We run electronics courses for schools, and we lend out and repair the robots ourselves.
We need a solder-it-yourself kit for a small two-wheeled "forklift" robot, which follows a black line over the floor and pushes light things with a low nose. It need not lift.

1. We take 300 kits a year. This is a cheap product, and price matters a great deal.
2. Pupils build it with a soldering iron, screwdriver, small spanner and pliers. There is no programming, and they must be able to trace every signal with a plain meter.
3. It follows a black line 10 to 20 mm wide on white, through bends of 200 mm radius, square corners and crossings. At a fork, the user chooses the branch beforehand.
4. Speed on the track is adjustable, and about 0.25 m/s in normal use.
5. It pushes 100 g along a smooth floor. The nose withstands 1.5 N pushing back on its tip.
6. It fits a storage box 200 mm long, 170 mm wide and 100 mm high inside, wires included.
7. It weighs 330 g ready to run.
8. It runs for three hours on a 6 V supply of cells that any shop sells, changed without tools.
9. Reversed cells, exchanged plugs or a blocked wheel must not damage it.
10. It works indoors on flat, dry tracks with joints up to 0.5 mm high, in rooms with differing light. It must not fall over backwards.
11. We must be able to replace motors, wheels and electronic parts singly, with common hobby parts.
12. The maker should be a small kit workshop with the usual bench machines for plastics, wood and metal, and local suppliers for printing, moulding, turning, cutting, circuit boards and finishing.

## Design

Positions are in mm from the middle of the axle, x forward and y to the left. Heights are above the floor.

**What the floor asks of the drive**

1. **Loads.** A first parts count gives about 375 g, or 3.7 N. With the axle at the rear and a support 116 mm ahead, about four fifths rests on the wheels: 3 N, or 1.5 N each. At a friction of 0.5 the tyres grip up to 1.5 N, which equals the nose load. Pushing 100 g at a friction of 0.4 takes only 0.4 N.

2. **Two driven wheels and a skid.** A steered front axle 116 mm ahead, turned 40 degrees, gives a radius of 116 / tan 40° = 138 mm, too wide for a square corner. Stopping one wheel turns the robot about that wheel, reversing it turns the robot on the spot, and neither needs a steering motor. The skid is an acetal dome of 8 mm radius at x = 116, held by one screw from above. With 0.75 N on it and a friction of 0.3, a 0.5 mm joint needs 0.75 × tan(20° + 17°) = 0.57 N. In a turn the wheels can push the skid sideways with only 0.7 to 0.8 N, so an M4 dome nut, whose 3.3 mm radius needs about 0.9 N, could catch.

3. **Hobby gearmotors.** I buy TT gearmotors (48:1) and 67 mm wheels, because any hobby shop has spares. At 1.5 N each wheel needs 1.5 × 33.5 / 2 = 25 N·mm, against 30 rated and 80 stalled. Free speed is 200 / 60 × π × 0.067 = 0.70 m/s, so there is room to slow it down.

**Fitting motors and cells into the box**

4. **Motors upright.** Lying down, each gearmotor would cover about 69 × 19 mm of floor plan. Standing, its gearbox covers 22.5 × 19 mm and leaves the board in front of it free for electronics. The price is height: 86.7 mm at the motor shaft and about 90 mm over the leads.

5. **Four AA cells, upright between the motors.** On the track the motors draw 2 × 0.25 A × 56 % = 0.28 A and the logic 0.11 A, so three hours take about 1.2 Ah. Four AAA cells give about 0.8 Ah at this current and would last only two hours. The inner ends of the motor shafts are 33 mm apart. A two-by-two holder 29 mm wide stands between them with 2 mm free on each side.

6. **A pack that slides out.** A hoop of 1.5 mm ABS carries the holder. Its tongue hooks 5 mm under the board in front, and a thumb screw holds its foot behind. The user pulls the battery plug, undoes the screw, slides the pack back 5.3 mm, lifts it 3.7 mm and draws it out to the rear.

**One board as circuit and chassis**

7. **Main board.** A separate chassis plate would add weight and cost and do nothing that 1.6 mm FR4 cannot do. The board is 177 mm long and 91 mm wide at the rear, 3.5 mm clear of each tyre. Held out by the nose alone, its 26 mm neck sees 3.7 N × 88 mm / 11.1 mm³ = 29 MPa, which is low for FR4, whose bending strength is at least 345 MPa.

8. **A tail against tipping.** Stalled, the motors can give 160 N·mm, while the weight holds the nose down with 3.7 × 23 = 85 N·mm. On a floor with good grip the nose can rise. The board's tail ends at x = −33.5 and touches the floor at 25 degrees.

9. **Upper board.** A second board of 38.5 × 32 mm, on 11 mm spacers, holds the motor plugs and the four fork switches above a comparator.

10. **Motor brackets.** A 2 mm aluminium angle stands inboard of each gearbox, with its foot underneath. The wheel load gives 1.5 N × 37.4 mm = 56 N·mm. At the shaft hole, the weakest section, that is 56 / 14 mm³ = 4 MPa.

**Following the line without a program**

11. **Comparators and relays.** A microcontroller would need fewer parts, but it hides the logic in code. Here LM339 comparators read six phototransistors. An inner sensor that sees black stops the motor on its side. A middle or outer one reverses that motor through a relay. The four switches take middle and outer sensors out of use, which chooses the branch at a fork.

12. **Sensor places.** The inner pair is 26 mm apart, so a 20 mm line passes between with 3 mm to each sensor axis. The others follow at 12 mm steps.

13. **Room light.** Each sensor has a trimmer and a black silicone sleeve. Lamps and sensors run on a steady 3.3 V, so the settings hold as the cells tire.

14. **Mistakes by pupils.** Two MOSFETs back to back block a reversed pack. They do not help against a single reversed cell, which the other three would charge, so that it could leak or burst. I therefore buy a holder with a 1.5 mm rib beside each plus contact. The flat end of a reversed cell stops on the rib, clear of the contact, which is 0.9 mm high, and of the lead's bare crimp at 1.1 mm; a crimp of 1.7 mm would touch. A cell set right still meets the contact, as its pole is at least 1 mm long and 0.9 + 1 is more than 1.5. The battery plug has a 3.96 mm pitch and the motor plugs 2.54 mm, so they cannot be exchanged. Each motor has a resettable fuse that holds 0.4 A and trips at 0.8 A. These small parts and their holes belong to the circuit layout and are not drawn on the board.

**A nose that pushes and covers**

15. The nose is an ABS arrowhead 102 mm wide, between 10 and 25 mm above the floor. Its skirt hangs 2 mm below the board, so the nose meets the load and not the board's edge. Hollowing it over the board saves about 30 g.

**How 300 sets are made**

- Boards: etched, drilled and routed, with no tooling to pay off.
- Nose: milled from 15 mm ABS sheet. A mould would have only 300 pieces a year to carry its cost. Inner corners have a 3.2 mm radius for a 6 mm cutter.
- Brackets: laser cut, bent once, tumbled and painted.
- Battery cover: laser cut from ABS sheet and bent hot.
- Sleeves: cut from silicone tube.
- Skid: turned from 16 mm acetal rod.
- Bought: gearmotors, wheels, holder, cells, electronic parts and screws.

**Building it**

1. Press the captive nut into the main board, then solder the parts on top.
2. Put in lamps and sensors from below, solder them on top and push on the sleeves.
3. Fit the skid and spacers, then each bracket and its gearmotor.
4. Solder the upper board, plug it on and screw it down.
5. Screw the nose on from below.
6. Push on the wheels and plug in the motors. The right motor's leads arch over the battery space, and no lead crosses a moving joint.
7. Tape the holder into its cover and load the cells. Slide in the battery pack, do up the thumb screw and plug it in.
8. Set the sensor trimmers over a test line, then the speed.

To change a motor, take out the pack, unplug the motor, pull off the wheel and undo two screws.

**Check against the brief**

The model lacks two changes called for below: the logic for crossings and the motor cut-outs.

- Volume and price (1): the processes suit 300 a year; not costed. The bought parts and the suppliers' work must be priced before release.
- Build and tracing (2): the pupils' tools are met, as the workshop presses in the captive nut and crimps the plugs' leads before packing. Tracing is to be tested: a plain meter shows the speed pulses only as an average voltage.
- Line following (3): missed at crossings, where both inner sensors see black and stop both motors, and the middle and outer pairs behind them reverse both. The logic must drive straight on while both sensors of any pair in use see black. This and the rest are to be tested. A hairpin sharper than a square corner may be missed.
- Speed (4): about 0.28 m/s estimated with the trimmer midway; to be tested.
- Pushing (5): 100 g is met, at 0.4 N against 1.5 N of grip. The nose load is met: on one screw alone it gives 1.5 / (2.9 × 7.9) = 0.07 MPa, where ABS yields at about 40, and in the board's neck 1.5 × 4.7 / 11.1 = 0.6 MPa. A long push at 1.5 N draws about 0.5 A per motor, above what the fuse is sure to hold. The nose is flat for only about 17 mm in front, so a load may slip off in a bend; if trials show this, the nose needs a broader front.
- Size (6): met, 180 × 150 × about 90 mm over the leads, in a box of 200 × 170 × 100 mm.
- Mass (7): missed, by about 45 g. The cells alone weigh 92 g. I see no cheap cure; will the buyer accept 375 g?
- Supply (8): 6 V (4 × 1.5 V) and tool-free change (a plug and a thumb screw) are met. Three hours needs 1.2 Ah, which alkaline AA cells should give; to be tested.
- Mistakes (9): exchanged plugs are met, as swapping the two motor plugs makes the robot run backwards and steer wrongly, but damages nothing. A reversed pack rests on the MOSFETs; to be tested. A single reversed cell is held off the plus contact by 0.6 mm and off the crimp by 0.4 mm; to be tested with cells of several makes. A blocked wheel draws about 1 A at full speed, which trips the fuse. At half speed, about 0.5 A, or with tired cells it may not. No smaller fuse helps, as they trip at about twice what they hold, and a 100 g push already takes 0.25 + 0.25 × 0.4 / 1.5 = 0.32 A. Each motor needs a cut-out that switches it off after a few seconds above 0.4 A; harder pushes may trip it, and whether a blocked motor bears 0.4 A is to be tested.
- Floor and light (10): the 0.5 mm joint is met by calculation, as the skid needs 0.57 N and gets at least 0.7 N even in a turn, where a 0.8 mm edge is the limit; to be tested. The lamps hang only 3.4 mm above the floor. The tail stops tipping at 25 degrees, where the weight would lie behind the axle only if it were 23 / tan 25° = 49 mm above it, near the motors' tops. Room light is to be tested.
- Spares (11): met. Motors, wheels and electronic parts are common types, and the comparators sit in sockets. A spare battery holder must have the same ribs and flat crimps, as a plain one would let a single reversed cell be charged.
- Maker (12): met. Milling, hot bending and cutting tube are bench work; boards, laser cutting, turning and painting go to local suppliers.

design.py (build123d, millimetres) builds the pieces and their assembly, and ends with product, the parts list, where each made piece names the folder of its shop programs. Its other words: bodies: what moves as one, the first standing still; joins: how the copies of a body hold; joints: a tree, each at 0 in the pose drawn; stops: copies that meet at the end of a range; couples: gears, screws, belts and cables; rolls: how it runs on the floor; cables: drawn only; order: each copy with the way it comes from, and how far; show: about six seconds of the product at work; along: threaded on before the wire is fixed; yearly: how many are made in a year; spec: the ratings, loads, sizes and flows of such a product; drives: what moves each axis; tools: tool points with their payload. Part 1 of 2:

FILE: design.py
import math

from build123d import *


LEAD_IN = 0.4

# Wheels
WIDTH = 150
TYRE_D, TYRE_W, TYRE_SHOULDER, TYRE_WALL = 67, 26, 6, 2
TREAD_BLOCKS, TREAD_DEPTH, TREAD_GROOVE, TREAD_RIB = 30, 0.7, 1, 8
RIM_D, RIM_SEAT_D, RIM_WALL = 54, 51, 1.2
SPOKES, SPOKE_ANGLE, SPOKE_ROOT, SPOKE_TIP, SPOKE_T = 5, 69, 13, 6, 3
BOSS_D, BOSS_DEPTH, HUB_D, HUB_GAP = 19, 5, 9, 1.1
AXLE_Z = TYRE_D / 2
WHEEL_Y = (WIDTH - TYRE_W) / 2

# TT gearmotor, 48:1; its origin is the middle of the output shaft, with Y along the shaft and Z toward the motor
MOTOR_Y = 35
BOX_W, BOX_T, BOX_END, BOX_TOP, BOX_R, BOX_WALL = 22.5, 18.8, 11.2, 25.7, 5, 1.2
NECK_T, NECK_TOP, LUG_Z, LUG_W = 17.2, 36.8, 32, 5
SHAFT_D, SHAFT_FLATS, SHAFT_L, FLAT_L = 5.4, 3.7, 37, 8
FIX_X, FIX_Z, PEG_D = 8.75, 20, 4
CASE_SCREW_X, CASE_SCREW_Z, CASE_SCREW_D, CASE_SCREW_L, CASE_SCREW_SINK = 6.3, 22.7, 2, 15, 1.6
CASE_POSTS, CASE_CORNER, SHAFT_RING_D = [(8.2, -8.2), (9.6, 7)], (9.4, 23.8), 7.5
CAN_D, CAN_FLATS, CAN_L, CAN_WALL, CAP_L, CAP_BOSS_D, CAP_BOSS_L = 20, 15, 20, 0.6, 5, 10, 2
ROTOR_SHAFT_D, ROTOR_D, ROTOR_NOSE, BUSH_D = 2, 12.4, 9, 6
TAG_X, TAG_OUT, BRUSH_W, BRUSH_T, COMMUTATOR_D, STRAP_W, STRAP_T = 6, 2.5, 2, 0.3, 4, 9, 0.6
STRAP_EYE_W, STRAP_EYE_L, CRIMP_W, CRIMP_L = 12, 10, 3, 2
CAP_Z = BOX_TOP + CAN_L
TAG_Z = CAP_Z + CAP_L / 2
MODULE, BACKLASH, PIN_D, PLAY = 0.5, 0.06, 2, 0.1  # gear train
PINION_TEETH, CROWN_TEETH = 8, 24
FIRST_STAGE, SECOND_STAGE, THIRD_STAGE = (9, 36), (15, 30), (15, 30)  # driving and driven teeth
FIRST_SHIFT, LATER_SHIFT = 0.4, 0.2
CROWN_Y, SECOND_Y, THIRD_Y, OUTPUT_Y, GEAR_FACE = -4.3, -1, 2.9, 5.4, 2  # inner faces of the wheels
PIN_Z = MODULE * sum(FIRST_STAGE) / 2

# Boards; outlines are given for the left half, from rear to front
BOARD_T, BOARD_Z, BOARD_R = 1.6, 12, 3.5
TAIL_X = -TYRE_D / 2  # the tail meets the floor when the nose has risen 25 degrees, and keeps the robot from going over backwards
MAIN_OUTLINE = [(TAIL_X, 39), (-27, 45.5), (63, 45.5), (94, 13), (111, 13), (91, 37.5), (91, 46), (111.5, 47), (125.5, 34), (134, 18.5), (143.5, 8.5)]  # rear and head
UPPER_OUTLINE, UPPER_R = [(23.5, 16), (62, 16)], 1
SPACER_L, SPACER_AF, SPACER_X = 11, 5, (34.5, 53.5)
DECK_Z = BOARD_Z + BOARD_T
UPPER_Z = DECK_Z + SPACER_L
UPPER_DECK_Z = UPPER_Z + BOARD_T
M3_HOLE, SKID_X, SKID_R = 3.2, 116, 8

# Board parts: places on the left half, and their pins about their own middle
PITCH, LEAD_D, LEAD_L, LEAD_HOLE = 2.54, 0.6, 3, 1
MAIN_SWITCH, UPPER_SWITCHES = (57.5, 36.5), [(42.5, 5.7), (52.5, 11)]
TRIMMERS = [(79, 14), (69.5, 26.5), (33.5, 38.5)]  # inner, middle and outer channel
SPEED_TRIMMER = (-27, -35)  # on the tail
SENSORS, LAMP_BEHIND = [(128, 13), (120, 25), (111, 37)], 7
RELAY, FILM_CAPACITOR, BOARD_LINK = (35.5, 29), (35.5, 20.5), (33.5, 13)
CHIPS = [((72.5, 0), 0), ((44, 0), 90)]  # place and turn
MOTOR_PLUG, BATTERY_PLUG = (28, 5.5), (20, 39)
SWITCH_W, SWITCH_BASE_H, SWITCH_H, PLUNGER_W, PLUNGER_TOP, SWITCH_TRAVEL = 8, 4, 8, 4, 12.5, 2
TRIMMER_D, TRIMMER_LEGS, TRIMMER_BASE_H, TRIMMER_KNOB_H, TRIMMER_TURN = 6.6, 4, 3.5, 3, 105
RELAY_SIZE, FILM_SIZE, SOCKET_H = (15, 7.5, 10), (13, 4, 10.5), 8.5
CHIP_SOCKET_SIZE, CHIP_SIZE = (17.8, 10, 4), (19, 6.4, 3.4)
HEADER_H, PLUG_SIZE, WIRE_D = 3.2, (4.6, 5.6, 12.8), 1.3
VH_PITCH, VH_PIN_D, VH_HOLE, VH_SIZE, VH_FRONT, VH_LOCK_W, VH_WALL_H = 3.96, 1.14, 1.7, (6.8, 7.9, 13.2), 2, 5.5, 9.4  # JST VH battery plug
SENSOR_D, SENSOR_H, SENSOR_DROP, SHIELD_D, SHIELD_WALL, SHIELD_L = 5, 4.3, 7, 6.6, 0.8, 8
SWITCH_PINS = [(x, y) for y in (-2.7, 2.7) for x in (-2.5, 0, 2.5)]
TRIMMER_PINS = [(-2.5, -2.5), (2.5, 0), (-2.5, 2.5)]  # RM-065
RELAY_PINS = [((k - 2.5) * PITCH, -PITCH) for k in (0, 2, 3, 4)] + [((k - 2.5) * PITCH, PITCH) for k in (4, 3, 2, 0)]  # G6S-2
CHIP_PINS = [((k - 3) * PITCH, row * 1.5 * PITCH) for row in (-1, 1) for k in range(7)]  # DIP-14
FILM_PINS = [(-5, 0), (5, 0)]
LINK_PINS = [((k - 2.5) * PITCH, 0) for k in range(6)]
PAIR_PINS = [(0, -PITCH / 2), (0, PITCH / 2)]  # KK 254 header, 5 mm lamp and sensor
BATTERY_PINS = [(0, VH_PITCH / 2), (0, -VH_PITCH / 2)]  # plus, minus

# Nose
NOSE_Z, NOSE_H, NOSE_R, NOSE_EDGE_R, NOSE_TOP_T = 10, 15, 4, 3, 2
NOSE_OUTLINE = [(84, 16), (105, 16), (90, 34.5), (75, 37.5), (75, 49.5), (100, 51), (113, 50.5), (128, 36), (136.5, 20.5), (146.5, 10)]
NOSE_ROOM, NOSE_ROOM_R = [(92, 14), (109.5, 14), (94.5, 32.5), (100.5, 37), (100.5, 48.5), (112, 48.5), (126.3, 34.7), (134.8, 19.2), (141.5, 12), (135.5, 5)], 3.2
PRONG_ROOM = [(77, 39.2), (93.5, 36), (93.5, 48.5), (77, 47.5)]
NOSE_SCREWS = [(88.5, 0), (97, -41), (97, 41), (139, 0)]
NOSE_PLAY, SKIRT_X, NOSE_PILOT_D, NOSE_PILOT_L = 0.4, 96, 2.3, 8.8
NOSE_SEAT = DECK_Z - NOSE_Z

# Motor bracket
BRACKET_W, BRACKET_H, BRACKET_T, BRACKET_BEND_R, BRACKET_CORNER_R = 28, 46, 2, 2, 3
BRACKET_TOE, BRACKET_FIX_X = 6, 7  # the foot, about the gearbox's middle
SHAFT_HOLE, PEG_HOLE = 7, 4.3
NUT_AF, NUT_HEX_H, NUT_H = 5.5, 2.4, 4  # ISO 10511 M3
AXLE_UP = AXLE_Z - DECK_Z
BRACKET_HOLES = [(0, AXLE_UP, SHAFT_HOLE), (0, AXLE_UP + PIN_Z, PEG_HOLE), (-FIX_X, AXLE_UP + FIX_Z, M3_HOLE), (FIX_X, AXLE_UP + FIX_Z, M3_HOLE)]

# Battery: four AA (IEC LR6) cells, two by two
HOLDER_X, HOLDER_L, HOLDER_W, HOLDER_H, HOLDER_END = 4.5, 31, 29, 57, 1.2
CELL_D, CELL_L, BAY, BAY_D, BAY_MOUTH = 14.3, 50.3, 7.5, 14.6, 13.5
CONTACT_D, CONTACT_T, RIVET_D, RIVET_HEAD_D, RIVET_HEAD_H = 5, 0.3, 2, 4, 0.6
BAYS = [(BAY, BAY, 1), (BAY, -BAY, -1), (-BAY, -BAY, 1), (-BAY, BAY, -1)]  # in series; 1: plus pole up
CELL_LOW, CELL_HIGH = HOLDER_END + CONTACT_T, HOLDER_H - HOLDER_END - CONTACT_T
SPRING_L = CELL_HIGH - CELL_LOW - RIVET_HEAD_H - CELL_L
FERRULE_SIZE, FERRULE_ASIDE, FERRULE_SINK, TONGUE_SIZE = (2, 3, 1.1), 4, 2.5, (CONTACT_T, 2, 0.6)  # the leads are crimped inside the holder
CELL_RIB_SIZE, CELL_RIB_ASIDE = (2.5, 8, 1.5), 4.6  # higher than the plus contact and the crimp, lower than the shoulder of a cell set right
COVER_T, COVER_R, COVER_PLAY, TAPE_W, TAPE_T = 1.5, 1.5, 0.5, 25, 1
HOOK_W, HOOK_L, HOOK_PLAY, HOOK_LEAD_IN, SLOT_AHEAD, COVER_FOOT, COVER_SCREW_BEHIND = 20, 6, 0.3, 1, 1, 14, 7.5
COVER_INSIDE, COVER_H = HOLDER_L / 2 + COVER_PLAY, HOLDER_H + TAPE_T
COVER_OUTSIDE = COVER_INSIDE + COVER_T
COVER_SCREW_X = -COVER_OUTSIDE - COVER_SCREW_BEHIND
HOOK_DROP, HOOK_SLIDE = BOARD_T + HOOK_PLAY + COVER_T, HOOK_L - SLOT_AHEAD + HOOK_PLAY
BOARD_NUT_HOLE, BOARD_NUT_D, BOARD_NUT_H = 4.2, 5.6, 1.5  # broaching nut KF2-M3
THUMB_D, THUMB_H, THUMB_RIM, THUMB_COLLAR_D, THUMB_L, THUMB_KNURLS = 12, 7.5, 2.5, 6, 6, 30  # DIN 465 M3 x 6

BASE = (Align.CENTER, Align.CENTER, Align.MIN)
TOP = (Align.CENTER, Align.CENTER, Align.MAX)
AHEAD, BEHIND = (Align.MIN, Align.CENTER, Align.MIN), (Align.MAX, Align.CENTER, Align.MIN)
SIDES = (-1, 1)  # right, left


def both(*places):
    """Each place on the right, then each on the left."""
    return [(x, side * y) for side in SIDES for x, y in places]


def pins_at(places, pins):
    return [(x + u, y + v) for x, y in places for u, v in pins]


def across(y):
    """A sketch plane square to Y at y; its sketch lies in X and Z, and it extrudes toward -Y."""
    return Plane.XZ.offset(-y)


def corners(sketch, *places):
    return [v for v in sketch.vertices() if any(math.dist((v.X, v.Y), place) < 0.01 for place in places)]


def outline(half, radius):
    with BuildSketch() as shape:
        Polygon(*[(x, -y) for x, y in half], *half[::-1], align=None)
        fillet(shape.vertices(), radius)
    return shape.sketch


def two_flats(d, flats):
    with BuildSketch() as shape:
        Circle(d / 2)
        Rectangle(d + 1, flats, mode=Mode.INTERSECT)
    return shape.sketch


def gear(teeth, shift, first):
    """An involute wheel of 20 degrees pressure angle, with a tooth at the angle first."""
    pressure, pitch_r = math.radians(20), MODULE * teeth / 2
    base_r, root_r, tip_r = pitch_r * math.cos(pressure), pitch_r + MODULE * (shift - 1.25), pitch_r + MODULE * (shift + 0.9)
    involute = lambda r: math.tan(a := math.acos(min(base_r / r, 1))) - a
    thickness = MODULE * (math.pi / 2 + 2 * shift * math.tan(pressure)) - BACKLASH
    radii = [max(base_r, root_r), (max(base_r, root_r) + tip_r) / 2, tip_r]

    def flank(k, side, r):
        angle = math.radians(first + 360 * k / teeth) + side * (thickness / (2 * pitch_r) + involute(pitch_r) - involute(r))
        return r * math.cos(angle), r * math.sin(angle)

    with BuildSketch() as shape:
        with BuildLine():
            for k in range(teeth):
                ThreePointArc(*[flank(k, -1, r) for r in radii])
                Line(flank(k, -1, tip_r), flank(k, 1, tip_r))
                ThreePointArc(*[flank(k, 1, r) for r in radii[::-1]])
                root = [flank(k, 1, root_r), flank(k + 1, -1, root_r)]
                Polyline(*([flank(k, 1, base_r), *root, flank(k + 1, -1, base_r)] if base_r > root_r else root))
        make_face()
    return shape.sketch


def leads(pins, up=0.0, d=LEAD_D):
    with BuildPart() as part:
        with Locations(*[(x, y, up) for x, y in pins]):
            Cylinder(d / 2, LEAD_L + up, align=TOP)
    return part.part


LAMPS = [(x - LAMP_BEHIND, y) for x, y in SENSORS]
LINK_HOLES = pins_at(both(BOARD_LINK), LINK_PINS)
MAIN_LEAD_HOLES = (pins_at(both(MAIN_SWITCH), SWITCH_PINS) + pins_at([*both(*TRIMMERS), SPEED_TRIMMER], TRIMMER_PINS) + pins_at(both(RELAY), RELAY_PINS) + pins_at(both(FILM_CAPACITOR), FILM_PINS)
                   + pins_at(both(*SENSORS, *LAMPS), PAIR_PINS) + LINK_HOLES
                   + [hole for place, turn in CHIPS for hole in pins_at([place], [pin[::-1] if turn else pin for pin in CHIP_PINS])])
UPPER_LEAD_HOLES = pins_at(both(*UPPER_SWITCHES), SWITCH_PINS) + pins_at(both(MOTOR_PLUG), PAIR_PINS) + LINK_HOLES
SPACERS = [(x, 0) for x in SPACER_X]
BRACKET_SCREWS = both((-BRACKET_FIX_X, MOTOR_Y), (BRACKET_FIX_X, MOTOR_Y))
COVER_SCREW = (HOLDER_X + COVER_SCREW_X, 0)
MAIN_SCREW_HOLES = [(*place, M3_HOLE) for place in [*SPACERS, *BRACKET_SCREWS, *NOSE_SCREWS, (SKID_X, 0)]] + [(*COVER_SCREW, BOARD_NUT_HOLE)]


# ---------------------------------------------------------------- made pieces

def main_board_shape():
    """The routed edge of the chassis, with a window for the battery cover's hook."""
    with BuildSketch() as shape:
        add(outline(MAIN_OUTLINE, BOARD_R))
        with Locations((HOLDER_X + COVER_OUTSIDE + SLOT_AHEAD, 0)):
            RectangleRounded(COVER_T + HOOK_L + 2 * HOOK_PLAY, HOOK_W + 2 * HOOK_PLAY, 0.5, align=(Align.MAX, Align.CENTER), mode=Mode.SUBTRACT)
    return shape.sketch


def make_main_board():
    with BuildPart() as part:
        extrude(main_board_shape(), BOARD_T)
        for x, y, d in MAIN_SCREW_HOLES:
            with Locations((x, y)):
                Hole(d / 2)
        with Locations(*MAIN_LEAD_HOLES):
            Hole(LEAD_HOLE / 2)
        with Locations(*pins_at([BATTERY_PLUG], BATTERY_PINS)):
            Hole(VH_HOLE / 2)
    return part.part


def make_upper_board():
    with BuildPart() as part:
        extrude(outline(UPPER_OUTLINE, UPPER_R), BOARD_T)
        with Locations(*SPACERS):
            Hole(M3_HOLE / 2)
        with Locations(*UPPER_LEAD_HOLES):
            Hole(LEAD_HOLE / 2)
    return part.part


def nose_seat_shape():
    """Where the nose is relieved to lie on the main board; its skirt hangs round the board's head."""
    with BuildSketch() as shape:
        add(outline(MAIN_OUTLINE, BOARD_R))
        offset(amount=NOSE_PLAY)
        with Locations((SKIRT_X, 0)):
            Rectangle(SKIRT_X, 2 * (NOSE_OUTLINE[0][1] + NOSE_R), align=(Align.MAX, Align.CENTER))
    return shape.sketch


def nose_rooms_shape():
    """The hollows over the board's head and in the two prongs."""
    with BuildSketch() as shape:
        for side in SIDES:
            Polygon(*[(x, side * y) for x, y in PRONG_ROOM[::side]], align=None)
        fillet(shape.vertices(), NOSE_ROOM_R)
        add(outline(NOSE_ROOM, NOSE_ROOM_R))
    return shape.sketch


def make_nose():
    with BuildPart() as part:
        extrude(outline(NOSE_OUTLINE, NOSE_R), NOSE_H)
        fillet(part.edges().group_by(Axis.Z)[-1], NOSE_EDGE_R)
        extrude(nose_seat_shape(), NOSE_SEAT, mode=Mode.SUBTRACT)
        extrude(nose_rooms_shape(), NOSE_H - NOSE_TOP_T, mode=Mode.SUBTRACT)
        with Locations(*NOSE_SCREWS):
            Cylinder(NOSE_PILOT_D / 2, NOSE_SEAT + NOSE_PILOT_L, align=BASE, mode=Mode.SUBTRACT)
            with Locations((0, 0, NOSE_SEAT)):
                Cone(NOSE_PILOT_D / 2 + LEAD_IN, NOSE_PILOT_D / 2, LEAD_IN, align=BASE, mode=Mode.SUBTRACT)
    return part.part


def make_motor_bracket():
    """An angle whose foot lies on the main board, under the gearbox. The holes suit the TT gearmotor: 17.5 apart, peg and shaft."""
    face, back = -BOX_T / 2, -BOX_T / 2 - BRACKET_T
    with BuildPart() as part:
        with BuildSketch(Plane.YZ) as section:
            Polygon((back, 0), (BRACKET_TOE, 0), (BRACKET_TOE, BRACKET_T), (face, BRACKET_T), (face, BRACKET_H), (back, BRACKET_H), align=None)
            fillet(corners(section, (face, BRACKET_T)), BRACKET_BEND_R)
            fillet(corners(section, (back, 0)), BRACKET_BEND_R + BRACKET_T)
        extrude(amount=BRACKET_W / 2, both=True)
        fillet(part.edges().filter_by(Axis.Y).group_by(Axis.Z)[-1] + part.edges().filter_by(Axis.Z).group_by(Axis.Y)[-1], BRACKET_CORNER_R)
        for x, z, d in BRACKET_HOLES:
            with Locations(across(face) * Location((x, z))):
                Hole(d / 2)
        with Locations((-BRACKET_FIX_X, 0), (BRACKET_FIX_X, 0)):
            Hole(M3_HOLE / 2)
    return part.part


def make_battery_cover():
    """A hoop that carries the holder: its tongue hooks under the board in front, and a thumb screw holds its foot behind."""
    inner, outer = COVER_INSIDE, COVER_OUTSIDE
    hook_top = COVER_T - HOOK_DROP
    with BuildPart() as part:
        with BuildSketch(Plane.XZ) as section:
            Polygon((inner, 0), (outer, 0), (outer, COVER_H + COVER_T), (-outer, COVER_H + COVER_T), (-outer, COVER_T), (-outer - COVER_FOOT, COVER_T),
                    (-outer - COVER_FOOT, 0), (-inner, 0), (-inner, COVER_H), (inner, COVER_H), align=None)
            fillet(corners(section, (inner, COVER_H), (-inner, COVER_H), (-outer, COVER_T)), COVER_R)
            fillet(corners(section, (outer, COVER_H + COVER_T), (-outer, COVER_H + COVER_T), (-inner, 0)), COVER_R + COVER_T)
        extrude(amount=HOLDER_W / 2, both=True)
        with BuildSketch(Plane.XZ) as hook:
            Polygon((inner, -HOOK_DROP), (outer + HOOK_L, -HOOK_DROP), (outer + HOOK_L, hook_top), (outer, hook_top), (outer, 0), (inner, 0), align=None)
            fillet(corners(hook, (outer, hook_top)), COVER_R)
            fillet(corners(hook, (inner, -HOOK_DROP)), COVER_R + COVER_T)
        extrude(amount=HOOK_W / 2, both=True)
        chamfer(part.edges().filter_by(Axis.Z).group_by(Axis.X)[-1], HOOK_LEAD_IN)
        with Locations((COVER_SCREW_X, 0)):
            Cylinder(M3_HOLE / 2, COVER_T, align=BASE, mode=Mode.SUBTRACT)
    return part.part


def make_light_shield():
    with BuildPart() as part:
        Cylinder(SHIELD_D / 2, SHIELD_L, align=BASE)
        Hole(SHIELD_D / 2 - SHIELD_WALL)
    return part.part


def make_skid():
    """A turned dome that stands on z = 0 with its seat; its tapping screw is the nose's."""
    with BuildPart() as part:
        with BuildSketch(Plane.XZ):
            with BuildLine():
                Polyline((0, BOARD_Z), (0, 0), (SKID_R, 0), (SKID_R, BOARD_Z - SKID_R))
                RadiusArc((SKID_R, BOARD_Z - SKID_R), (0, BOARD_Z), -SKID_R)
            make_face()
        revolve(axis=Axis.Z)
        Cylinder(NOSE_PILOT_D / 2, NOSE_PILOT_L, align=BASE, mode=Mode.SUBTRACT)
        Cone(NOSE_PILOT_D / 2 + LEAD_IN, NOSE_PILOT_D / 2, LEAD_IN, align=BASE, mode=Mode.SUBTRACT)
    return part.part


# ---------------------------------------------------------------- bought wheel; Z points outward

def make_rim():
    edge, seat, bore = TYRE_W / 2, RIM_SEAT_D / 2, RIM_SEAT_D / 2 - RIM_WALL
    face, hub_end = edge - 1, MOTOR_Y + BOX_T / 2 + HUB_GAP - WHEEL_Y
    with BuildPart() as part:
        with BuildSketch(Plane.XZ):
            Polygon((bore, -edge), (RIM_D / 2, -edge), (RIM_D / 2, RIM_WALL - edge), (seat, RIM_WALL - edge), (seat, edge - RIM_WALL), (RIM_D / 2, edge - RIM_WALL),
                    (RIM_D / 2, edge), (bore, edge), (bore - 1.5, face), (bore - 1.5, face - SPOKE_T), (bore, face - SPOKE_T), align=None)
        revolve(axis=Axis.Z)
        with BuildSketch(Plane.XY.offset(face)):
            with PolarLocations(0, SPOKES):
                Polygon((0, -SPOKE_ROOT / 2), (bore, -SPOKE_TIP / 2), (bore, SPOKE_TIP / 2), (0, SPOKE_ROOT / 2), align=None)
        extrude(amount=-SPOKE_T)
        with Locations((0, 0, face)):
            Cylinder(BOSS_D / 2, BOSS_DEPTH + RIM_WALL, align=TOP)
            Cylinder(BOSS_D / 2 - 1.5, BOSS_DEPTH, align=TOP, mode=Mode.SUBTRACT)
            with PolarLocations(16.5, SPOKES):
                Cylinder(0.8, 0.8, align=TOP, mode=Mode.SUBTRACT)
        with Locations((0, 0, hub_end)):
            Cylinder(HUB_D / 2, face - 1.5 - hub_end, align=BASE)
        with BuildSketch(Plane.XY.offset(hub_end)):  # socket for the TT shaft, a light press on its flats
            add(two_flats(SHAFT_D - 0.04, SHAFT_FLATS - 0.04))
        extrude(amount=FLAT_L, mode=Mode.SUBTRACT)
        chamfer(part.faces().sort_by(Axis.Z)[0].inner_wires()[0].edges(), LEAD_IN)
    return part.part


def make_tyre():
    edge, seat, tread = TYRE_W / 2, RIM_SEAT_D / 2, TYRE_D / 2
    bead = edge - RIM_WALL
    with BuildPart() as part:
        with BuildSketch(Plane.XZ) as section:
            Polygon((seat, -bead), (RIM_D / 2, -bead), (RIM_D / 2, -edge), (tread, -edge), (tread, edge), (RIM_D / 2, edge), (RIM_D / 2, bead), (seat, bead), align=None)
            fillet(section.vertices().group_by(Axis.X)[-1], TYRE_SHOULDER)
            with Locations((seat, 0)):
                RectangleRounded(2 * (tread - TYRE_WALL - seat), 2 * (bead - TYRE_WALL), TYRE_SHOULDER - TYRE_WALL, mode=Mode.SUBTRACT)
            with Locations((tread, -TREAD_RIB / 2), (tread, TREAD_RIB / 2)):
                Rectangle(2 * TREAD_DEPTH, TREAD_GROOVE, mode=Mode.SUBTRACT)
        revolve(axis=Axis.Z)
        for side in SIDES:  # the shoulder blocks are staggered
            with BuildSketch(Plane.XY.offset(side * TREAD_RIB / 2)):
                with PolarLocations(tread, TREAD_BLOCKS, start_angle=side * 90 / TREAD_BLOCKS):
                    Rectangle(2 * TREAD_DEPTH - 0.2, TREAD_GROOVE)
            extrude(amount=side * edge, mode=Mode.SUBTRACT)
    return part.part


# ---------------------------------------------------------------- bought gearmotor

def gearbox_half(side):
    """One half of the housing; side -1 faces the bracket and carries the peg and the screw heads."""
    inside, mirror_x = BOX_T / 2 - BOX_WALL, lambda *places: [(s * x, z) for s in SIDES for x, z in places]
    with BuildPart() as part:
        with BuildSketch(Plane.XZ) as shape:
            with Locations((0, -BOX_END)):
                Rectangle(BOX_W, BOX_END + BOX_TOP, align=(Align.CENTER, Align.MIN))
            fillet(shape.vertices().group_by(Axis.Y)[0], BOX_R)
        extrude(amount=BOX_T / 2, both=True)
        with BuildSketch(Plane.XZ):  # gear room, round its posts and screw bosses
            add(shape.sketch_local)
            offset(amount=-BOX_WALL)
            for places, d in ((CASE_POSTS, 3.2), ([(FIX_X, FIX_Z)], 5), ([(CASE_SCREW_X, CASE_SCREW_Z)], 4.6), ([(FIX_X, BOX_TOP - 2.5)], 4)):
                with Locations(*mirror_x(*places)):
                    Circle(d / 2, mode=Mode.SUBTRACT)
        extrude(amount=inside, both=True, mode=Mode.SUBTRACT)
        with BuildSketch(Plane.XY.offset(BOX_TOP)):  # neck round the motor can
            add(two_flats(BOX_W - 0.2, NECK_T))
            add(two_flats(CAN_D + PLAY, CAN_FLATS + PLAY), mode=Mode.SUBTRACT)
        extrude(amount=NECK_TOP - BOX_TOP)
        with Locations((0, 0, BOX_TOP)):
            Cylinder(BUSH_D / 2, BOX_WALL, align=TOP, mode=Mode.SUBTRACT)
        with Locations((0, side * (NECK_T / 2 + 0.8), LUG_Z)):
            Box(LUG_W, 1.6, 1.5, align=BASE)
            Box(LUG_W + 1, 4, 2, align=TOP, mode=Mode.SUBTRACT)
        with Locations((0, 0, -BOX_END)):  # end tab
            Box(5, 2.6, 5, align=TOP)
        if side < 0:
            for z, d, y in ((0, 8, SECOND_Y - PLAY), (PIN_Z, 4, CROWN_Y - PLAY), (PIN_Z, PEG_D, -BOX_T / 2 - 2)):  # thrust bosses and peg
                with BuildSketch(across(-inside)):
                    with Locations((0, z)):
                        Circle(d / 2)
                extrude(amount=-inside - y)
            chamfer(part.edges().sort_by(Axis.Y)[0], LEAD_IN)
        with BuildSketch(Plane.XZ):
            Circle((SHAFT_D + PLAY) / 2)
            with Locations(*mirror_x((FIX_X, FIX_Z))):
                Circle(M3_HOLE / 2)
            with Locations(*mirror_x((CASE_SCREW_X, CASE_SCREW_Z))):
                Circle(CASE_SCREW_D / 2)
            with Locations((0, -BOX_END - 2.5)):
                Circle(1.4)
        extrude(amount=BOX_T, both=True, mode=Mode.SUBTRACT)
        with BuildSketch(Plane.XZ):
            with Locations((0, PIN_Z)):
                Circle(PIN_D / 2)
        extrude(amount=inside + 0.7, both=True, mode=Mode.SUBTRACT)
        with BuildSketch(across(side * BOX_T / 2)):  # cored posts and sunk screw heads
            with Locations(*mirror_x(*CASE_POSTS, CASE_CORNER)):
                Circle(0.6)
            if side < 0:
                with Locations(*mirror_x((CASE_SCREW_X, CASE_SCREW_Z))):
                    Circle(1.8)
        extrude(amount=side * CASE_SCREW_SINK, mode=Mode.SUBTRACT)
        with BuildSketch(across(side * BOX_T / 2)):  # sunk ring round the shaft
            Circle(SHAFT_RING_D / 2)
        extrude(amount=side * 0.2, mode=Mode.SUBTRACT)
        split(bisect_by=Plane.XZ, keep=Keep.TOP if side < 0 else Keep.BOTTOM)
        with BuildSketch(Plane.XZ):  # pegs of the inner half stand in the outer one
            with Locations(*mirror_x(*CASE_POSTS)):
                Circle(0.8)
        extrude(amount=-2, mode=Mode.ADD if side < 0 else Mode.SUBTRACT)
    return part.part


def make_gearbox_inner():
    return gearbox_half(-1)


def make_gearbox_outer():
    return gearbox_half(1)


def make_gearbox_screw():
    with BuildPart() as part:
        Cylinder(1.7, 1.4, align=BASE)
        fillet(part.edges().sort_by(Axis.Z)[-1], 0.6)
        Cylinder(CASE_SCREW_D / 2, CASE_SCREW_L, align=TOP)
        with Locations((0, 0, 1.4)):
            Box(2, 0.5, 0.9, align=TOP, mode=Mode.SUBTRACT)
            Box(0.5, 2, 0.9, align=TOP, mode=Mode.SUBTRACT)
    return part.part


def make_gear_pin():
    with BuildPart() as part:
        Cylinder(PIN_D / 2, BOX_T - 2 * BOX_WALL + 1.4, rotation=(90, 0, 0))
    return part.part


def compound_gear(wheel, pinion, y, end, bore):
    with BuildPart() as part:
        with BuildSketch(across(y)):
            add(wheel)
        extrude(amount=-GEAR_FACE)
        with BuildSketch(across(y + GEAR_FACE)):
            add(pinion)
        extrude(amount=y + GEAR_FACE - end)
        Cylinder((bore + PLAY) / 2, BOX_T, rotation=(90, 0, 0), mode=Mode.SUBTRACT)
    return part.part


def make_second_gear():
    """Turns loose on the output shaft."""
    return compound_gear(gear(FIRST_STAGE[1], -FIRST_SHIFT, 90 + 180 / FIRST_STAGE[1]), gear(SECOND_STAGE[0], LATER_SHIFT, 90), SECOND_Y, OUTPUT_Y - PLAY, SHAFT_D)


def make_third_gear():
    return compound_gear(gear(SECOND_STAGE[1], -LATER_SHIFT, -90 + 180 / SECOND_STAGE[1]), gear(THIRD_STAGE[0], LATER_SHIFT, -90), THIRD_Y, BOX_T / 2 - BOX_WALL - PLAY, PIN_D)


def make_crown_gear():
    pitch_r = MODULE * CROWN_TEETH / 2
    root_y = -MODULE * (PINION_TEETH / 2 + 1.6)
    with BuildPart() as part:
        with BuildSketch(across(CROWN_Y)):
            Circle(pitch_r + 1)
        extrude(amount=CROWN_Y - root_y)
        with BuildSketch(across(root_y)):
            add(gear(FIRST_STAGE[0], FIRST_SHIFT, -90))
        extrude(amount=root_y - THIRD_Y + PLAY)
        for k in range(CROWN_TEETH):
            with BuildSketch(Plane.XY.rotated((0, 360 * (k + 0.5) / CROWN_TEETH, 0)).offset(pitch_r - 0.2)):
                Polygon((-0.48, root_y), (0.48, root_y), (0.1, root_y + 1.05), (-0.1, root_y + 1.05), align=None)
            extrude(amount=1.1)
        Cylinder((PIN_D + PLAY) / 2, BOX_T, rotation=(90, 0, 0), mode=Mode.SUBTRACT)
    return part.part


def make_output_shaft():
    with BuildPart() as part:
        Cylinder(SHAFT_D / 2, SHAFT_L - 2 * FLAT_L, rotation=(90, 0, 0))
        with BuildSketch(Plane.XZ):
            add(two_flats(SHAFT_D, SHAFT_FLATS), rotation=SPOKE_ANGLE)
        extrude(amount=SHAFT_L / 2, both=True)
        ends = part.edges().group_by(Axis.Y)
        chamfer(ends[0] + ends[-1], LEAD_IN)
        with BuildSketch(across(OUTPUT_Y)):
            add(gear(THIRD_STAGE[1], -LATER_SHIFT, 90 + 180 / THIRD_STAGE[1]))
        extrude(amount=OUTPUT_Y - (BOX_T / 2 - BOX_WALL - PLAY))
    return part.part


def make_motor_pinion():
    with BuildPart() as part:
        with BuildSketch(Plane.XY.offset(BOX_TOP - ROTOR_NOSE)):
            add(gear(PINION_TEETH, 0.3, -90))
            Circle(ROTOR_SHAFT_D / 2 - 0.02, mode=Mode.SUBTRACT)
        extrude(amount=4.5)
    return part.part


def crimp_tabs():
    """Two tabs of the can's rim, which lie in notches of the brush cap."""
    with BuildSketch() as shape:
        Circle(CAN_D / 2)
        Circle(CAN_D / 2 - CAN_WALL, mode=Mode.SUBTRACT)
        Rectangle(2 * CAN_D, CRIMP_W, mode=Mode.INTERSECT)
    return shape.sketch


def make_motor_can():
    """Size 130 can with its front bush and two ferrite magnets."""
    with BuildPart() as part:
        with BuildSketch(Plane.XY.offset(BOX_TOP)):
            add(two_flats(CAN_D, CAN_FLATS))
        extrude(amount=CAN_L)
        with BuildSketch(Plane.XY.offset(CAP_Z)):
            add(two_flats(CAN_D - 2 * CAN_WALL, CAN_FLATS - 2 * CAN_WALL))
        extrude(amount=CAN_WALL - CAN_L, mode=Mode.SUBTRACT)
        with BuildSketch(Plane.XY.offset(CAP_Z)):
            add(crimp_tabs())
        extrude(amount=CRIMP_L)
        with BuildSketch(Plane.XY.offset(BOX_TOP + 3)):
            add(two_flats(CAN_D - CAN_WALL, CAN_FLATS - 4))
            Circle(ROTOR_D / 2 + 0.4, mode=Mode.SUBTRACT)
        extrude(amount=12)
        with Locations((0, 0, BOX_TOP)):
            Cylinder(BUSH_D / 2, 1.6, align=TOP)
        Hole((ROTOR_SHAFT_D + 0.04) / 2)
    return part.part


def make_motor_rotor():
    """Three wound poles, thrust collars and commutator on a 2 mm shaft."""
    with BuildPart() as part:
        with BuildSketch(Plane.XY.offset(BOX_TOP + 4)):
            Circle(ROTOR_D / 2)
            with PolarLocations(ROTOR_D / 2, 3):
                Rectangle(7, 1.6, mode=Mode.SUBTRACT)
        extrude(amount=10)
        with Locations((0, 0, BOX_TOP + 2.5)):
            Cylinder(4.5, 13, align=BASE)
        with Locations((0, 0, BOX_TOP + CAN_WALL + PLAY)):
            Cylinder(COMMUTATOR_D / 2, CAN_L + CAP_L - 1.2 - CAN_WALL - 2 * PLAY, align=BASE)
        with Locations((0, 0, BOX_TOP - ROTOR_NOSE)):
            Cylinder(ROTOR_SHAFT_D / 2, ROTOR_NOSE + CAN_L + CAP_L + CAP_BOSS_L + 0.5, align=BASE)
    return part.part


def make_brush_cap():
    with BuildPart() as part:
        with BuildSketch(Plane.XY.offset(CAP_Z)):
            add(two_flats(CAN_D, CAN_FLATS))
        extrude(amount=CAP_L)
        fillet(part.edges().group_by(Axis.Z)[-1], 1.2)
        with Locations((0, 0, CAP_Z + CAP_L)):
            Cylinder(CAP_BOSS_D / 2, CAP_BOSS_L, align=BASE)
        fillet(part.edges().sort_by(Axis.Z)[-1], 0.6)
        with BuildSketch(Plane.XY.offset(CAP_Z)):
            add(two_flats(CAN_D - 2.4, CAN_FLATS - 2.4))
        extrude(amount=CAP_L - 1.2, mode=Mode.SUBTRACT)
        with BuildSketch(Plane.XY.offset(CAP_Z)):
            add(crimp_tabs())
        extrude(amount=CRIMP_L, mode=Mode.SUBTRACT)
        with Locations((-TAG_X, CAN_FLATS / 2, TAG_Z), (TAG_X, CAN_FLATS / 2, TAG_Z)):
            Box(BRUSH_T, 2 * TAG_OUT, BRUSH_W, mode=Mode.SUBTRACT)
        Hole((ROTOR_SHAFT_D + 0.04) / 2)
    return part.part


def make_motor_brush():
    """A leaf that runs from its solder tag, on the side away from the gearbox's peg, through the cap to the commutator."""
    rub, tip = COMMUTATOR_D / 2, CAN_FLATS / 2 + TAG_OUT
    spine = [(TAG_X, tip), (TAG_X, 5.5), (rub + BRUSH_T / 2, 1), (rub + BRUSH_T / 2, -1.5)]
    with BuildPart() as part:
        with BuildSketch():
            Polygon(*[(x - BRUSH_T / 2, y) for x, y in spine], *[(x + BRUSH_T / 2, y) for x, y in spine[::-1]], align=None)
        extrude(amount=BRUSH_W / 2, both=True)
        with Locations((TAG_X, tip - 1, 0)):
            Cylinder(0.5, 1, rotation=(0, 90, 0), mode=Mode.SUBTRACT)
    return part.part


def make_motor_strap():
    top, low = CAP_Z + CAP_L, LUG_Z - 2.5
    with BuildPart() as part:
        with BuildSketch(Plane.YZ) as section:
            for grow, mode in ((STRAP_T, Mode.ADD), (0, Mode.SUBTRACT)):
                with Locations((0, top + grow)):
                    RectangleRounded(NECK_T + 2 * grow, top, 2 + grow, align=(Align.CENTER, Align.MAX), mode=mode)
            with Locations((0, low)):
                Rectangle(2 * NECK_T, top, align=(Align.CENTER, Align.MAX), mode=Mode.SUBTRACT)
        extrude(amount=STRAP_W / 2, both=True)
        for side in SIDES:  # the eyes are wider than the band
            with BuildSketch(across(side * NECK_T / 2)):
                with Locations((0, low)):
                    RectangleRounded(STRAP_EYE_W, STRAP_EYE_L, 1.5, align=(Align.CENTER, Align.MIN))
            extrude(amount=-side * STRAP_T)
        with Locations((0, 0, top)):
            Cylinder(CAP_BOSS_D / 2 + 1.5, STRAP_T, align=BASE)
            Cylinder(CAP_BOSS_D / 2 + PLAY, STRAP_T, align=BASE, mode=Mode.SUBTRACT)
        with Locations((0, 0, LUG_Z)):
            Box(LUG_W + 0.4, 2 * NECK_T, 4, align=BASE, mode=Mode.SUBTRACT)
    return part.part


# ---------------------------------------------------------------- bought battery

def make_battery_holder():
    with BuildPart() as part:
        Box(HOLDER_L, HOLDER_W, HOLDER_H, align=BASE)
        fillet(part.edges().filter_by(Axis.Y).group_by(Axis.Z)[-1], COVER_R)
        with BuildSketch(Plane.XY.offset(HOLDER_END)):
            with GridLocations(2 * BAY, 2 * BAY, 2, 2):
                Circle(BAY_D / 2)
            with GridLocations(2 * BAY, HOLDER_W, 2, 2):  # the mouths are narrower than a cell, which snaps in
                Rectangle(BAY_MOUTH, HOLDER_W - 2 * BAY)
        extrude(amount=HOLDER_H - 2 * HOLDER_END, mode=Mode.SUBTRACT)
        with Locations((-BAY, 0, HOLDER_END), (BAY, 0, HOLDER_END)):  # ways for the links
            Box(CONTACT_D, 2 * BAY, CONTACT_T, align=BASE, mode=Mode.SUBTRACT)
        with Locations((0, -BAY, HOLDER_H - HOLDER_END)):
            Box(2 * BAY, CONTACT_D, CONTACT_T, align=TOP, mode=Mode.SUBTRACT)
        with Locations(*[(x - FERRULE_ASIDE, BAY, HOLDER_H - HOLDER_END) for x in (BAY, -BAY)]):  # slots for the terminals' tongues
            Box(*TONGUE_SIZE, align=BASE, mode=Mode.SUBTRACT)
        with GridLocations(2 * BAY, 2 * BAY, 2, 2):  # sunk rivets at both ends
            Cylinder(RIVET_D / 2, HOLDER_H, align=BASE, mode=Mode.SUBTRACT)
            with Locations((0, 0, 0), (0, 0, HOLDER_H)):
                Cylinder(RIVET_HEAD_D / 2, HOLDER_END, mode=Mode.SUBTRACT)
        for x, y, up in BAYS:  # a rib beside each plus contact stops the flat end of a reversed cell
            with Locations((x + math.copysign(CELL_RIB_ASIDE, x), y, HOLDER_H - HOLDER_END if up > 0 else HOLDER_END)):
                Box(*CELL_RIB_SIZE, align=TOP if up > 0 else BASE)
    return part.part


def contact_rivet():
    """Passes down through the holder's end wall; its upper head meets a plus pole or seats a spring."""
    with BuildPart() as part:
        Cylinder(RIVET_HEAD_D / 2, CONTACT_T + RIVET_HEAD_H, align=BASE)
        Cylinder(RIVET_D / 2, HOLDER_END, align=TOP)
        with Locations((0, 0, -HOLDER_END / 2)):
            Cylinder(RIVET_HEAD_D / 2, RIVET_HEAD_H - 0.2, align=TOP)
    return part.part


def make_cell_link():
    with BuildPart() as part:
        with BuildSketch():
            SlotCenterToCenter(2 * BAY, CONTACT_D, rotation=90)
        extrude(amount=CONTACT_T)
        with Locations(*both((0, BAY))):
            add(contact_rivet())
    return part.part


def make_cell_terminal():
    """Its tag is crimped round the lead inside the bay, beside the way of the cell's pole, so that only insulated wire leaves the holder."""
    end = HOLDER_W / 2 - FERRULE_SINK - BAY
    with BuildPart() as part:
        Cylinder(CONTACT_D / 2, CONTACT_T, align=BASE)
        Box(FERRULE_ASIDE, FERRULE_SIZE[0], CONTACT_T, align=AHEAD)
        with Locations((FERRULE_ASIDE, end)):
            Box(FERRULE_SIZE[0], end + FERRULE_SIZE[0] / 2, CONTACT_T, align=(Align.CENTER, Align.MAX, Align.MIN))
            Box(*FERRULE_SIZE, align=(Align.CENTER, Align.MAX, Align.MIN))
        with Locations((FERRULE_ASIDE, 0)):  # a tongue in the end wall keeps it from turning
            Box(*TONGUE_SIZE, align=TOP)
        add(contact_rivet())
    return part.part


def make_cell_spring():
    with BuildPart() as part:
        Cylinder(CONTACT_D / 2, SPRING_L, align=BASE)
        Hole(RIVET_HEAD_D / 2)
    return part.part


def make_foam_tape():
    with BuildPart() as part:
        Box(TAPE_W, TAPE_W, TAPE_T, align=BASE)
    return part.part


def make_cell():
    with BuildPart() as part:
        Cylinder(CELL_D / 2, CELL_L - 1.2, align=BASE)
        chamfer(part.edges().filter_by(GeomType.CIRCLE), 0.4)
        Cylinder(2.55, CELL_L, align=BASE)
    return part.part


# ---------------------------------------------------------------- bought board parts; each stands on z = 0

def make_switch_base():
    with BuildPart() as part:
        Box(SWITCH_W, SWITCH_W, SWITCH_BASE_H, align=BASE)
        with Locations((0, 0, SWITCH_H - 2 - SWITCH_TRAVEL - 1)):
            Box(SWITCH_W - 2, SWITCH_W - 2, SWITCH_H, align=BASE, mode=Mode.SUBTRACT)
        add(leads(SWITCH_PINS))
    return part.part


def make_switch_cover():
    with BuildPart() as part:
        with Locations((0, 0, SWITCH_H)):
            Box(SWITCH_W, SWITCH_W, SWITCH_H - SWITCH_BASE_H, align=TOP)
            chamfer(part.edges().group_by(Axis.Z)[-1], 0.3)
            Box(PLUNGER_W + PLAY, PLUNGER_W + PLAY, 1, align=TOP, mode=Mode.SUBTRACT)
        Box(SWITCH_W - 2, SWITCH_W - 2, SWITCH_H - 1, align=BASE, mode=Mode.SUBTRACT)
    return part.part


def make_switch_plunger():
    with BuildPart() as part:
        with Locations((0, 0, SWITCH_H - 1)):
            Box(SWITCH_W - 2 - PLAY, SWITCH_W - 2 - PLAY, 2, align=TOP)
            Box(PLUNGER_W, PLUNGER_W, 1 + SWITCH_TRAVEL + 0.3, align=BASE)
            Box(3, 2.5, PLUNGER_TOP - SWITCH_H + 1, align=BASE)
        chamfer(part.edges().group_by(Axis.Z)[-1], 0.3)
    return part.part


def make_trimmer_base():
    with BuildPart() as part:
        with BuildSketch(Plane.XY.offset(TRIMMER_LEGS)):
            RectangleRounded(TRIMMER_D, TRIMMER_D, 1)
            Circle(1 + PLAY / 2, mode=Mode.SUBTRACT)
        extrude(amount=TRIMMER_BASE_H)
        add(leads(TRIMMER_PINS, TRIMMER_LEGS))
        with Locations(*TRIMMER_PINS):  # the legs' shoulders stand on the board
            Box(LEAD_D, 1.5, TRIMMER_LEGS, align=BASE)
    return part.part


def make_trimmer_knob():
    seat = TRIMMER_LEGS + TRIMMER_BASE_H
    with BuildPart() as part:
        with Locations((0, 0, seat)):
            Cylinder(TRIMMER_D / 2, TRIMMER_KNOB_H, align=BASE)
            fillet(part.edges().sort_by(Axis.Z)[-1], 0.6)
            Cylinder(1, TRIMMER_BASE_H, align=TOP)
        with Locations((0, 0, TRIMMER_LEGS)):
            Cylinder(1.5, 0.6, align=TOP)
        with Locations((0, 0, seat + TRIMMER_KNOB_H)):
            Box(3.6, 0.8, 1.5, align=TOP, mode=Mode.SUBTRACT)
            Box(0.8, 3.6, 1.5, align=TOP, mode=Mode.SUBTRACT)
    return part.part


def boxed_part(size, pins):
    with BuildPart() as part:
        Box(*size, align=BASE)
        fillet(part.edges().filter_by(Axis.Z) + part.edges().group_by(Axis.Z)[-1], 0.4)
        add(leads(pins))
    return part.part


def make_relay():
    return boxed_part(RELAY_SIZE, RELAY_PINS)


def make_film_capacitor():
    return boxed_part(FILM_SIZE, FILM_PINS)


def make_chip_socket():
    with BuildPart() as part:
        Box(*CHIP_SOCKET_SIZE, align=BASE)
        Box(CHIP_SOCKET_SIZE[0] - 4, 4, CHIP_SOCKET_SIZE[2], align=BASE, mode=Mode.SUBTRACT)
        add(leads(CHIP_PINS))
        with Locations(*[(x, y, CHIP_SOCKET_SIZE[2]) for x, y in CHIP_PINS]):
            Cylinder(LEAD_D / 2 - 0.01, LEAD_L + 0.2, align=TOP, mode=Mode.SUBTRACT)
    return part.part


def make_comparator():
    with BuildPart() as part:
        Box(*CHIP_SIZE, align=BASE)
        chamfer(part.edges().group_by(Axis.Z)[-1], 0.3)
        with Locations((-CHIP_SIZE[0] / 2, 0, CHIP_SIZE[2])):  # notch at pin 1
            Cylinder(1, 0.8, align=TOP, mode=Mode.SUBTRACT)
        with Locations(*[(x, y * 0.92) for x, y in CHIP_PINS]):
            Box(1.4, 1.2, CHIP_SIZE[2] / 2, align=BASE)
        add(leads(CHIP_PINS))
    return part.part


def make_pin_socket():
    with BuildPart() as part:
        Box(len(LINK_PINS) * PITCH, PITCH, SOCKET_H, align=BASE)
        add(leads(LINK_PINS))
        with Locations(*[(x, y, SOCKET_H) for x, y in LINK_PINS]):
            Cylinder(LEAD_D / 2 - 0.01, 6.5, align=TOP, mode=Mode.SUBTRACT)
    return part.part


def make_pin_header():
    with BuildPart() as part:
        Box(len(LINK_PINS) * PITCH, PITCH, SPACER_L - SOCKET_H, align=BASE)
        add(leads(LINK_PINS, SPACER_L - SOCKET_H + 6))
    return part.part


def make_lead_header():
    """KK 254 header for a motor; its wall, in front, keys the plug."""
    with BuildPart() as part:
        Box(PLUG_SIZE[0], 2 * PITCH, HEADER_H, align=BASE)
        with Locations((PLUG_SIZE[0] / 2, 0, 0)):
            Box(0.8, 2 * PITCH, 11.7, align=AHEAD)
        add(leads(PAIR_PINS, HEADER_H + 7))
    return part.part


def make_lead_plug():
    with BuildPart() as part:
        with Locations((0, 0, HEADER_H)):
            Box(*PLUG_SIZE, align=BASE)
        with Locations(*both((PLUG_SIZE[0] / 2, PITCH + 0.4))):  # keying ribs
            with Locations((0, 0, HEADER_H)):
                Box(1.6, 0.6, 7, align=BASE)
        with Locations(*PAIR_PINS):
            Hole(LEAD_D / 2 - 0.01)
            with Locations((0, 0, HEADER_H + PLUG_SIZE[2])):
                Box(2, 1.8, 5, align=TOP, mode=Mode.SUBTRACT)
    return part.part


def make_battery_header():
    """JST VH header, with its wall in front; at this pitch neither it nor its plug mates with the motors'."""
    with BuildPart() as part:
        with Locations((VH_FRONT, 0, 0)):
            Box(*VH_SIZE[:2], HEADER_H, align=BEHIND)
            Box(1.2, VH_LOCK_W, VH_WALL_H, align=AHEAD)
        add(leads(BATTERY_PINS, HEADER_H + 7.7, VH_PIN_D))
    return part.part


def make_battery_plug():
    with BuildPart() as part:
        with Locations((VH_FRONT, 0, HEADER_H)):
            Box(*VH_SIZE, align=BEHIND)
        with Locations((VH_FRONT, 0, VH_WALL_H + 1)):  # the latch rocks on a web, and reaches down over the header's wall
            Box(1.4, VH_LOCK_W, 1, align=AHEAD)
        with Locations((VH_FRONT + 1.4, 0, VH_WALL_H - 3)):
            Box(1, VH_LOCK_W, 9, align=AHEAD)
        with Locations(*BATTERY_PINS):
            Hole(VH_PIN_D / 2 - 0.01)
            with Locations((0, 0, HEADER_H + VH_SIZE[2])):
                Box(2.8, 2.8, 5, align=TOP, mode=Mode.SUBTRACT)
    return part.part


def make_floor_lamp():
    with BuildPart() as part:
        Cylinder(2.5, 8.6, align=BASE)
        fillet(part.edges().sort_by(Axis.Z)[-1], 2.4)
        Cylinder(2.9, 1, align=BASE)
        add(leads(PAIR_PINS))
    return part.part


def make_phototransistor():
    with BuildPart() as part:
        with Locations((0, 0, SENSOR_DROP - SENSOR_H)):
            Cylinder(SENSOR_D / 2, SENSOR_H, align=BASE)
            Cylinder(2.85, 0.8, align=BASE)
        add(leads(PAIR_PINS, SENSOR_DROP - SENSOR_H))
    return part.part


# ---------------------------------------------------------------- standard parts

def pan_screw(d, length, head_d, head_h, point=0.0):
    with BuildPart() as part:
        Cylinder(head_d / 2, head_h, align=BASE)
        fillet(part.edges().sort_by(Axis.Z)[-1], head_h / 2)
        Cylinder(d / 2, length, align=TOP)
        chamfer(part.edges().sort_by(Axis.Z)[0], point or d / 8)
        with Locations((0, 0, head_h)):
            Box(d, d / 4, head_h * 0.6, align=TOP, mode=Mode.SUBTRACT)
            Box(d / 4, d, head_h * 0.6, align=TOP, mode=Mode.SUBTRACT)
    return part.part


def hexagon(d, af, height):
    with BuildPart() as part:
        with BuildSketch():
            RegularPolygon(af / 2, 6, major_radius=False)
            Circle(d / 2, mode=Mode.SUBTRACT)
        extrude(amount=height)
    return part.part


def make_motor_screw():
    return pan_screw(3, 25, 5.6, 2.4)


def make_bracket_screw():
    return pan_screw(3, 8, 5.6, 2.4)


def make_short_screw():
    return pan_screw(3, 6, 5.6, 2.4)


def make_nose_screw():
    return pan_screw(2.9, 9.5, 5.5, 2.4, point=1.1)


def make_lock_nut():
    with BuildPart() as part:
        Cylinder(2.6, NUT_H, align=BASE)
        fillet(part.edges().sort_by(Axis.Z)[-1], 0.4)
        add(hexagon(3, NUT_AF, NUT_HEX_H))
        Hole(1.5)
    return part.part


def make_board_nut():
    # The knurled shank, 4.7 across, cuts itself into the laminate; it is drawn smooth and just tight
    with BuildPart() as part:
        Cylinder(BOARD_NUT_D / 2, BOARD_NUT_H, align=BASE)
        Cylinder(BOARD_NUT_HOLE / 2 + 0.04, BOARD_NUT_H, align=TOP)
        Hole(1.5)
    return part.part


def make_thumb_screw():
    with BuildPart() as part:
        with BuildSketch(Plane.XY.offset(THUMB_H)):
            Circle(THUMB_D / 2)
            with PolarLocations(THUMB_D / 2, THUMB_KNURLS):
                Rectangle(0.4, 0.4, rotation=45, mode=Mode.SUBTRACT)
        extrude(amount=-THUMB_RIM)
        Cylinder(THUMB_COLLAR_D / 2, THUMB_H, align=BASE)
        Cylinder(1.5, THUMB_L, align=TOP)
        chamfer(part.edges().sort_by(Axis.Z)[0], LEAD_IN)
        with Locations((0, 0, THUMB_H)):
            Box(THUMB_D, 0.8, 1.2, align=TOP, mode=Mode.SUBTRACT)
    return part.part


def make_spacer():
    return hexagon(3, SPACER_AF, SPACER_L)


# ---------------------------------------------------------------- places

def on(z, places, turn=(0, 0, 0)):
    return [Location((x, y, z), turn) for x, y in places]

DOWN, SIDE_NAMES = (180, 0, 0), ("right", "left")
GEARMOTORS = [Location((0, side * MOTOR_Y, AXLE_Z), (0, 0, 90 - side * 90)) for side in SIDES]  # two like units, the right one turned half round; the tags face outward
WHEELS = [place * Location((0, WHEEL_Y - MOTOR_Y, 0), (-90, 0, -SPOKE_ANGLE)) for place in GEARMOTORS]
ON_PIN = Location((0, 0, PIN_Z))
SWITCHES = on(DECK_Z, both(MAIN_SWITCH)) + on(UPPER_DECK_Z, both(*UPPER_SWITCHES))
TRIMMER_PLACES = on(DECK_Z, [*both(*TRIMMERS), SPEED_TRIMMER])
CHIP_PLACES = [Location((*place, DECK_Z), (0, 0, turn)) for place, turn in CHIPS]
PLUGS, SUPPLY_PLUG = on(UPPER_DECK_Z, both(MOTOR_PLUG)), Location((*BATTERY_PLUG, DECK_Z))
BATTERY = Location((HOLDER_X, 0, DECK_Z))

if __name__ == "__main__":
    rim, tyre, bracket, shield = make_rim(), make_tyre(), make_motor_bracket(), make_light_shield()
    gearbox_inner, gearbox_outer, gearbox_screw, gear_pin = make_gearbox_inner(), make_gearbox_outer(), make_gearbox_screw(), make_gear_pin()
    crown_gear, second_gear, third_gear, output_shaft = make_crown_gear(), make_second_gear(), make_third_gear(), make_output_shaft()
    can, rotor, pinion, brush_cap, brush, strap = make_motor_can(), make_motor_rotor(), make_motor_pinion(), make_brush_cap(), make_motor_brush(), make_motor_strap()
    cell, link, terminal, spring = make_cell(), make_cell_link(), make_cell_terminal(), make_cell_spring()
    switch_base, switch_cover, plunger, trimmer_base, knob = make_switch_base(), make_switch_cover(), make_switch_plunger(), make_trimmer_base(), make_trimmer_knob()
    relay, film, socket, header, lead_header, lead_plug = make_relay(), make_film_capacitor(), make_pin_socket(), make_pin_header(), make_lead_header(), make_lead_plug()
    chip_socket, comparator, lamp, sensor, spacer = make_chip_socket(), make_comparator(), make_floor_lamp(), make_phototransistor(), make_spacer()
    motor_screw, bracket_screw, short_screw, nose_screw = make_motor_screw(), make_bracket_screw(), make_short_screw(), make_nose_screw()
    lock_nut = make_lock_nut()
    assembly = Compound(children=[
        Location((0, 0, BOARD_Z)) * make_main_board(),  # Main board-1
        Location((0, 0, UPPER_Z)) * make_upper_board(),  # Upper board-1
        Location((0, 0, NOSE_Z)) * make_nose(),  # Nose-1
        *[place * Location((0, 0, -AXLE_UP)) * bracket for place in GEARMOTORS],  # Motor bracket
        BATTERY * make_battery_cover(),  # Battery cover-1
        *[place * shield for place in on(BOARD_Z, both(*SENSORS), DOWN)],  # Light shield
        Location((SKID_X, 0, BOARD_Z), DOWN) * make_skid(),  # Skid-1
        *[place * rim for place in WHEELS],  # Rim
        *[place * tyre for place in WHEELS],  # Tyre
        *[place * gearbox_inner for place in GEARMOTORS],  # Gearbox inner
        *[place * gearbox_outer for place in GEARMOTORS],  # Gearbox outer
        *[place * Location((s * CASE_SCREW_X, CASE_SCREW_SINK - BOX_T / 2, CASE_SCREW_Z), (90, 0, 0)) * gearbox_screw for place in GEARMOTORS for s in SIDES],  # Gearbox screw
        *[place * ON_PIN * gear_pin for place in GEARMOTORS],  # Gear pin
        *[place * ON_PIN * crown_gear for place in GEARMOTORS],  # Crown gear
        *[place * second_gear for place in GEARMOTORS],  # Second gear
        *[place * ON_PIN * third_gear for place in GEARMOTORS],  # Third gear
        *[place * output_shaft for place in GEARMOTORS],  # Output shaft
        *[place * can for place in GEARMOTORS],  # Motor can
        *[place * rotor for place in GEARMOTORS],  # Motor rotor
        *[place * pinion for place in GEARMOTORS],  # Motor pinion
        *[place * brush_cap for place in GEARMOTORS],  # Brush cap
        *[place * Location((0, 0, TAG_Z), (0, turn, 0)) * brush for place in GEARMOTORS for turn in (0, 180)],  # Motor brush
        *[place * strap for place in GEARMOTORS],  # Motor strap
        BATTERY * make_battery_holder(),  # Battery holder-1
        BATTERY * Location((0, 0, HOLDER_H)) * make_foam_tape(),  # Foam tape-1
        *[BATTERY * place * link for place in on(HOLDER_END, [(BAY, 0), (-BAY, 0)]) + on(HOLDER_H - HOLDER_END, [(0, -BAY)], (180, 0, 90))],  # Cell link
        *[BATTERY * place * terminal for place in on(HOLDER_H - HOLDER_END, [(BAY, BAY), (-BAY, BAY)], (0, 180, 0))],  # Cell terminal
        *[BATTERY * Location((x, y, CELL_LOW if up > 0 else CELL_HIGH - SPRING_L)) * spring for x, y, up in BAYS],  # Cell spring
        *[BATTERY * Location((x, y, CELL_LOW + SPRING_L if up > 0 else CELL_HIGH - SPRING_L), (90 - up * 90, 0, 0)) * cell for x, y, up in BAYS],  # Cell
        *[place * switch_base for place in SWITCHES],  # Switch base
        *[place * switch_cover for place in SWITCHES],  # Switch cover
        *[place * plunger for place in SWITCHES],  # Switch plunger
        *[place * trimmer_base for place in TRIMMER_PLACES],  # Trimmer base
        *[place * knob for place in TRIMMER_PLACES],  # Trimmer knob
        *[place * relay for place in on(DECK_Z, both(RELAY))],  # Relay
        *[place * film for place in on(DECK_Z, both(FILM_CAPACITOR))],  # Film capacitor
        *[place * chip_socket for place in CHIP_PLACES],  # Chip socket
        *[place * Location((0, 0, CHIP_SOCKET_SIZE[2])) * comparator for place in CHIP_PLACES],  # Comparator
        *[place * socket for place in on(DECK_Z, both(BOARD_LINK))],  # Pin socket
        *[place * header for place in on(UPPER_Z, both(BOARD_LINK), DOWN)],  # Pin header
        *[place * lead_header for place in PLUGS],  # Lead header
        *[place * lead_plug for place in PLUGS],  # Lead plug
        SUPPLY_PLUG * make_battery_header(),  # Battery header-1
        SUPPLY_PLUG * make_battery_plug(),  # Battery plug-1
        *[place * lamp for place in on(BOARD_Z, both(*LAMPS), DOWN)],  # Floor lamp
        *[place * sensor for place in on(BOARD_Z, both(*SENSORS), DOWN)],  # Phototransistor
        *[place * spacer for place in on(DECK_Z, SPACERS)],  # Spacer
        *[place * short_screw for place in on(BOARD_Z, SPACERS, DOWN) + on(UPPER_DECK_Z, SPACERS)],  # Short screw
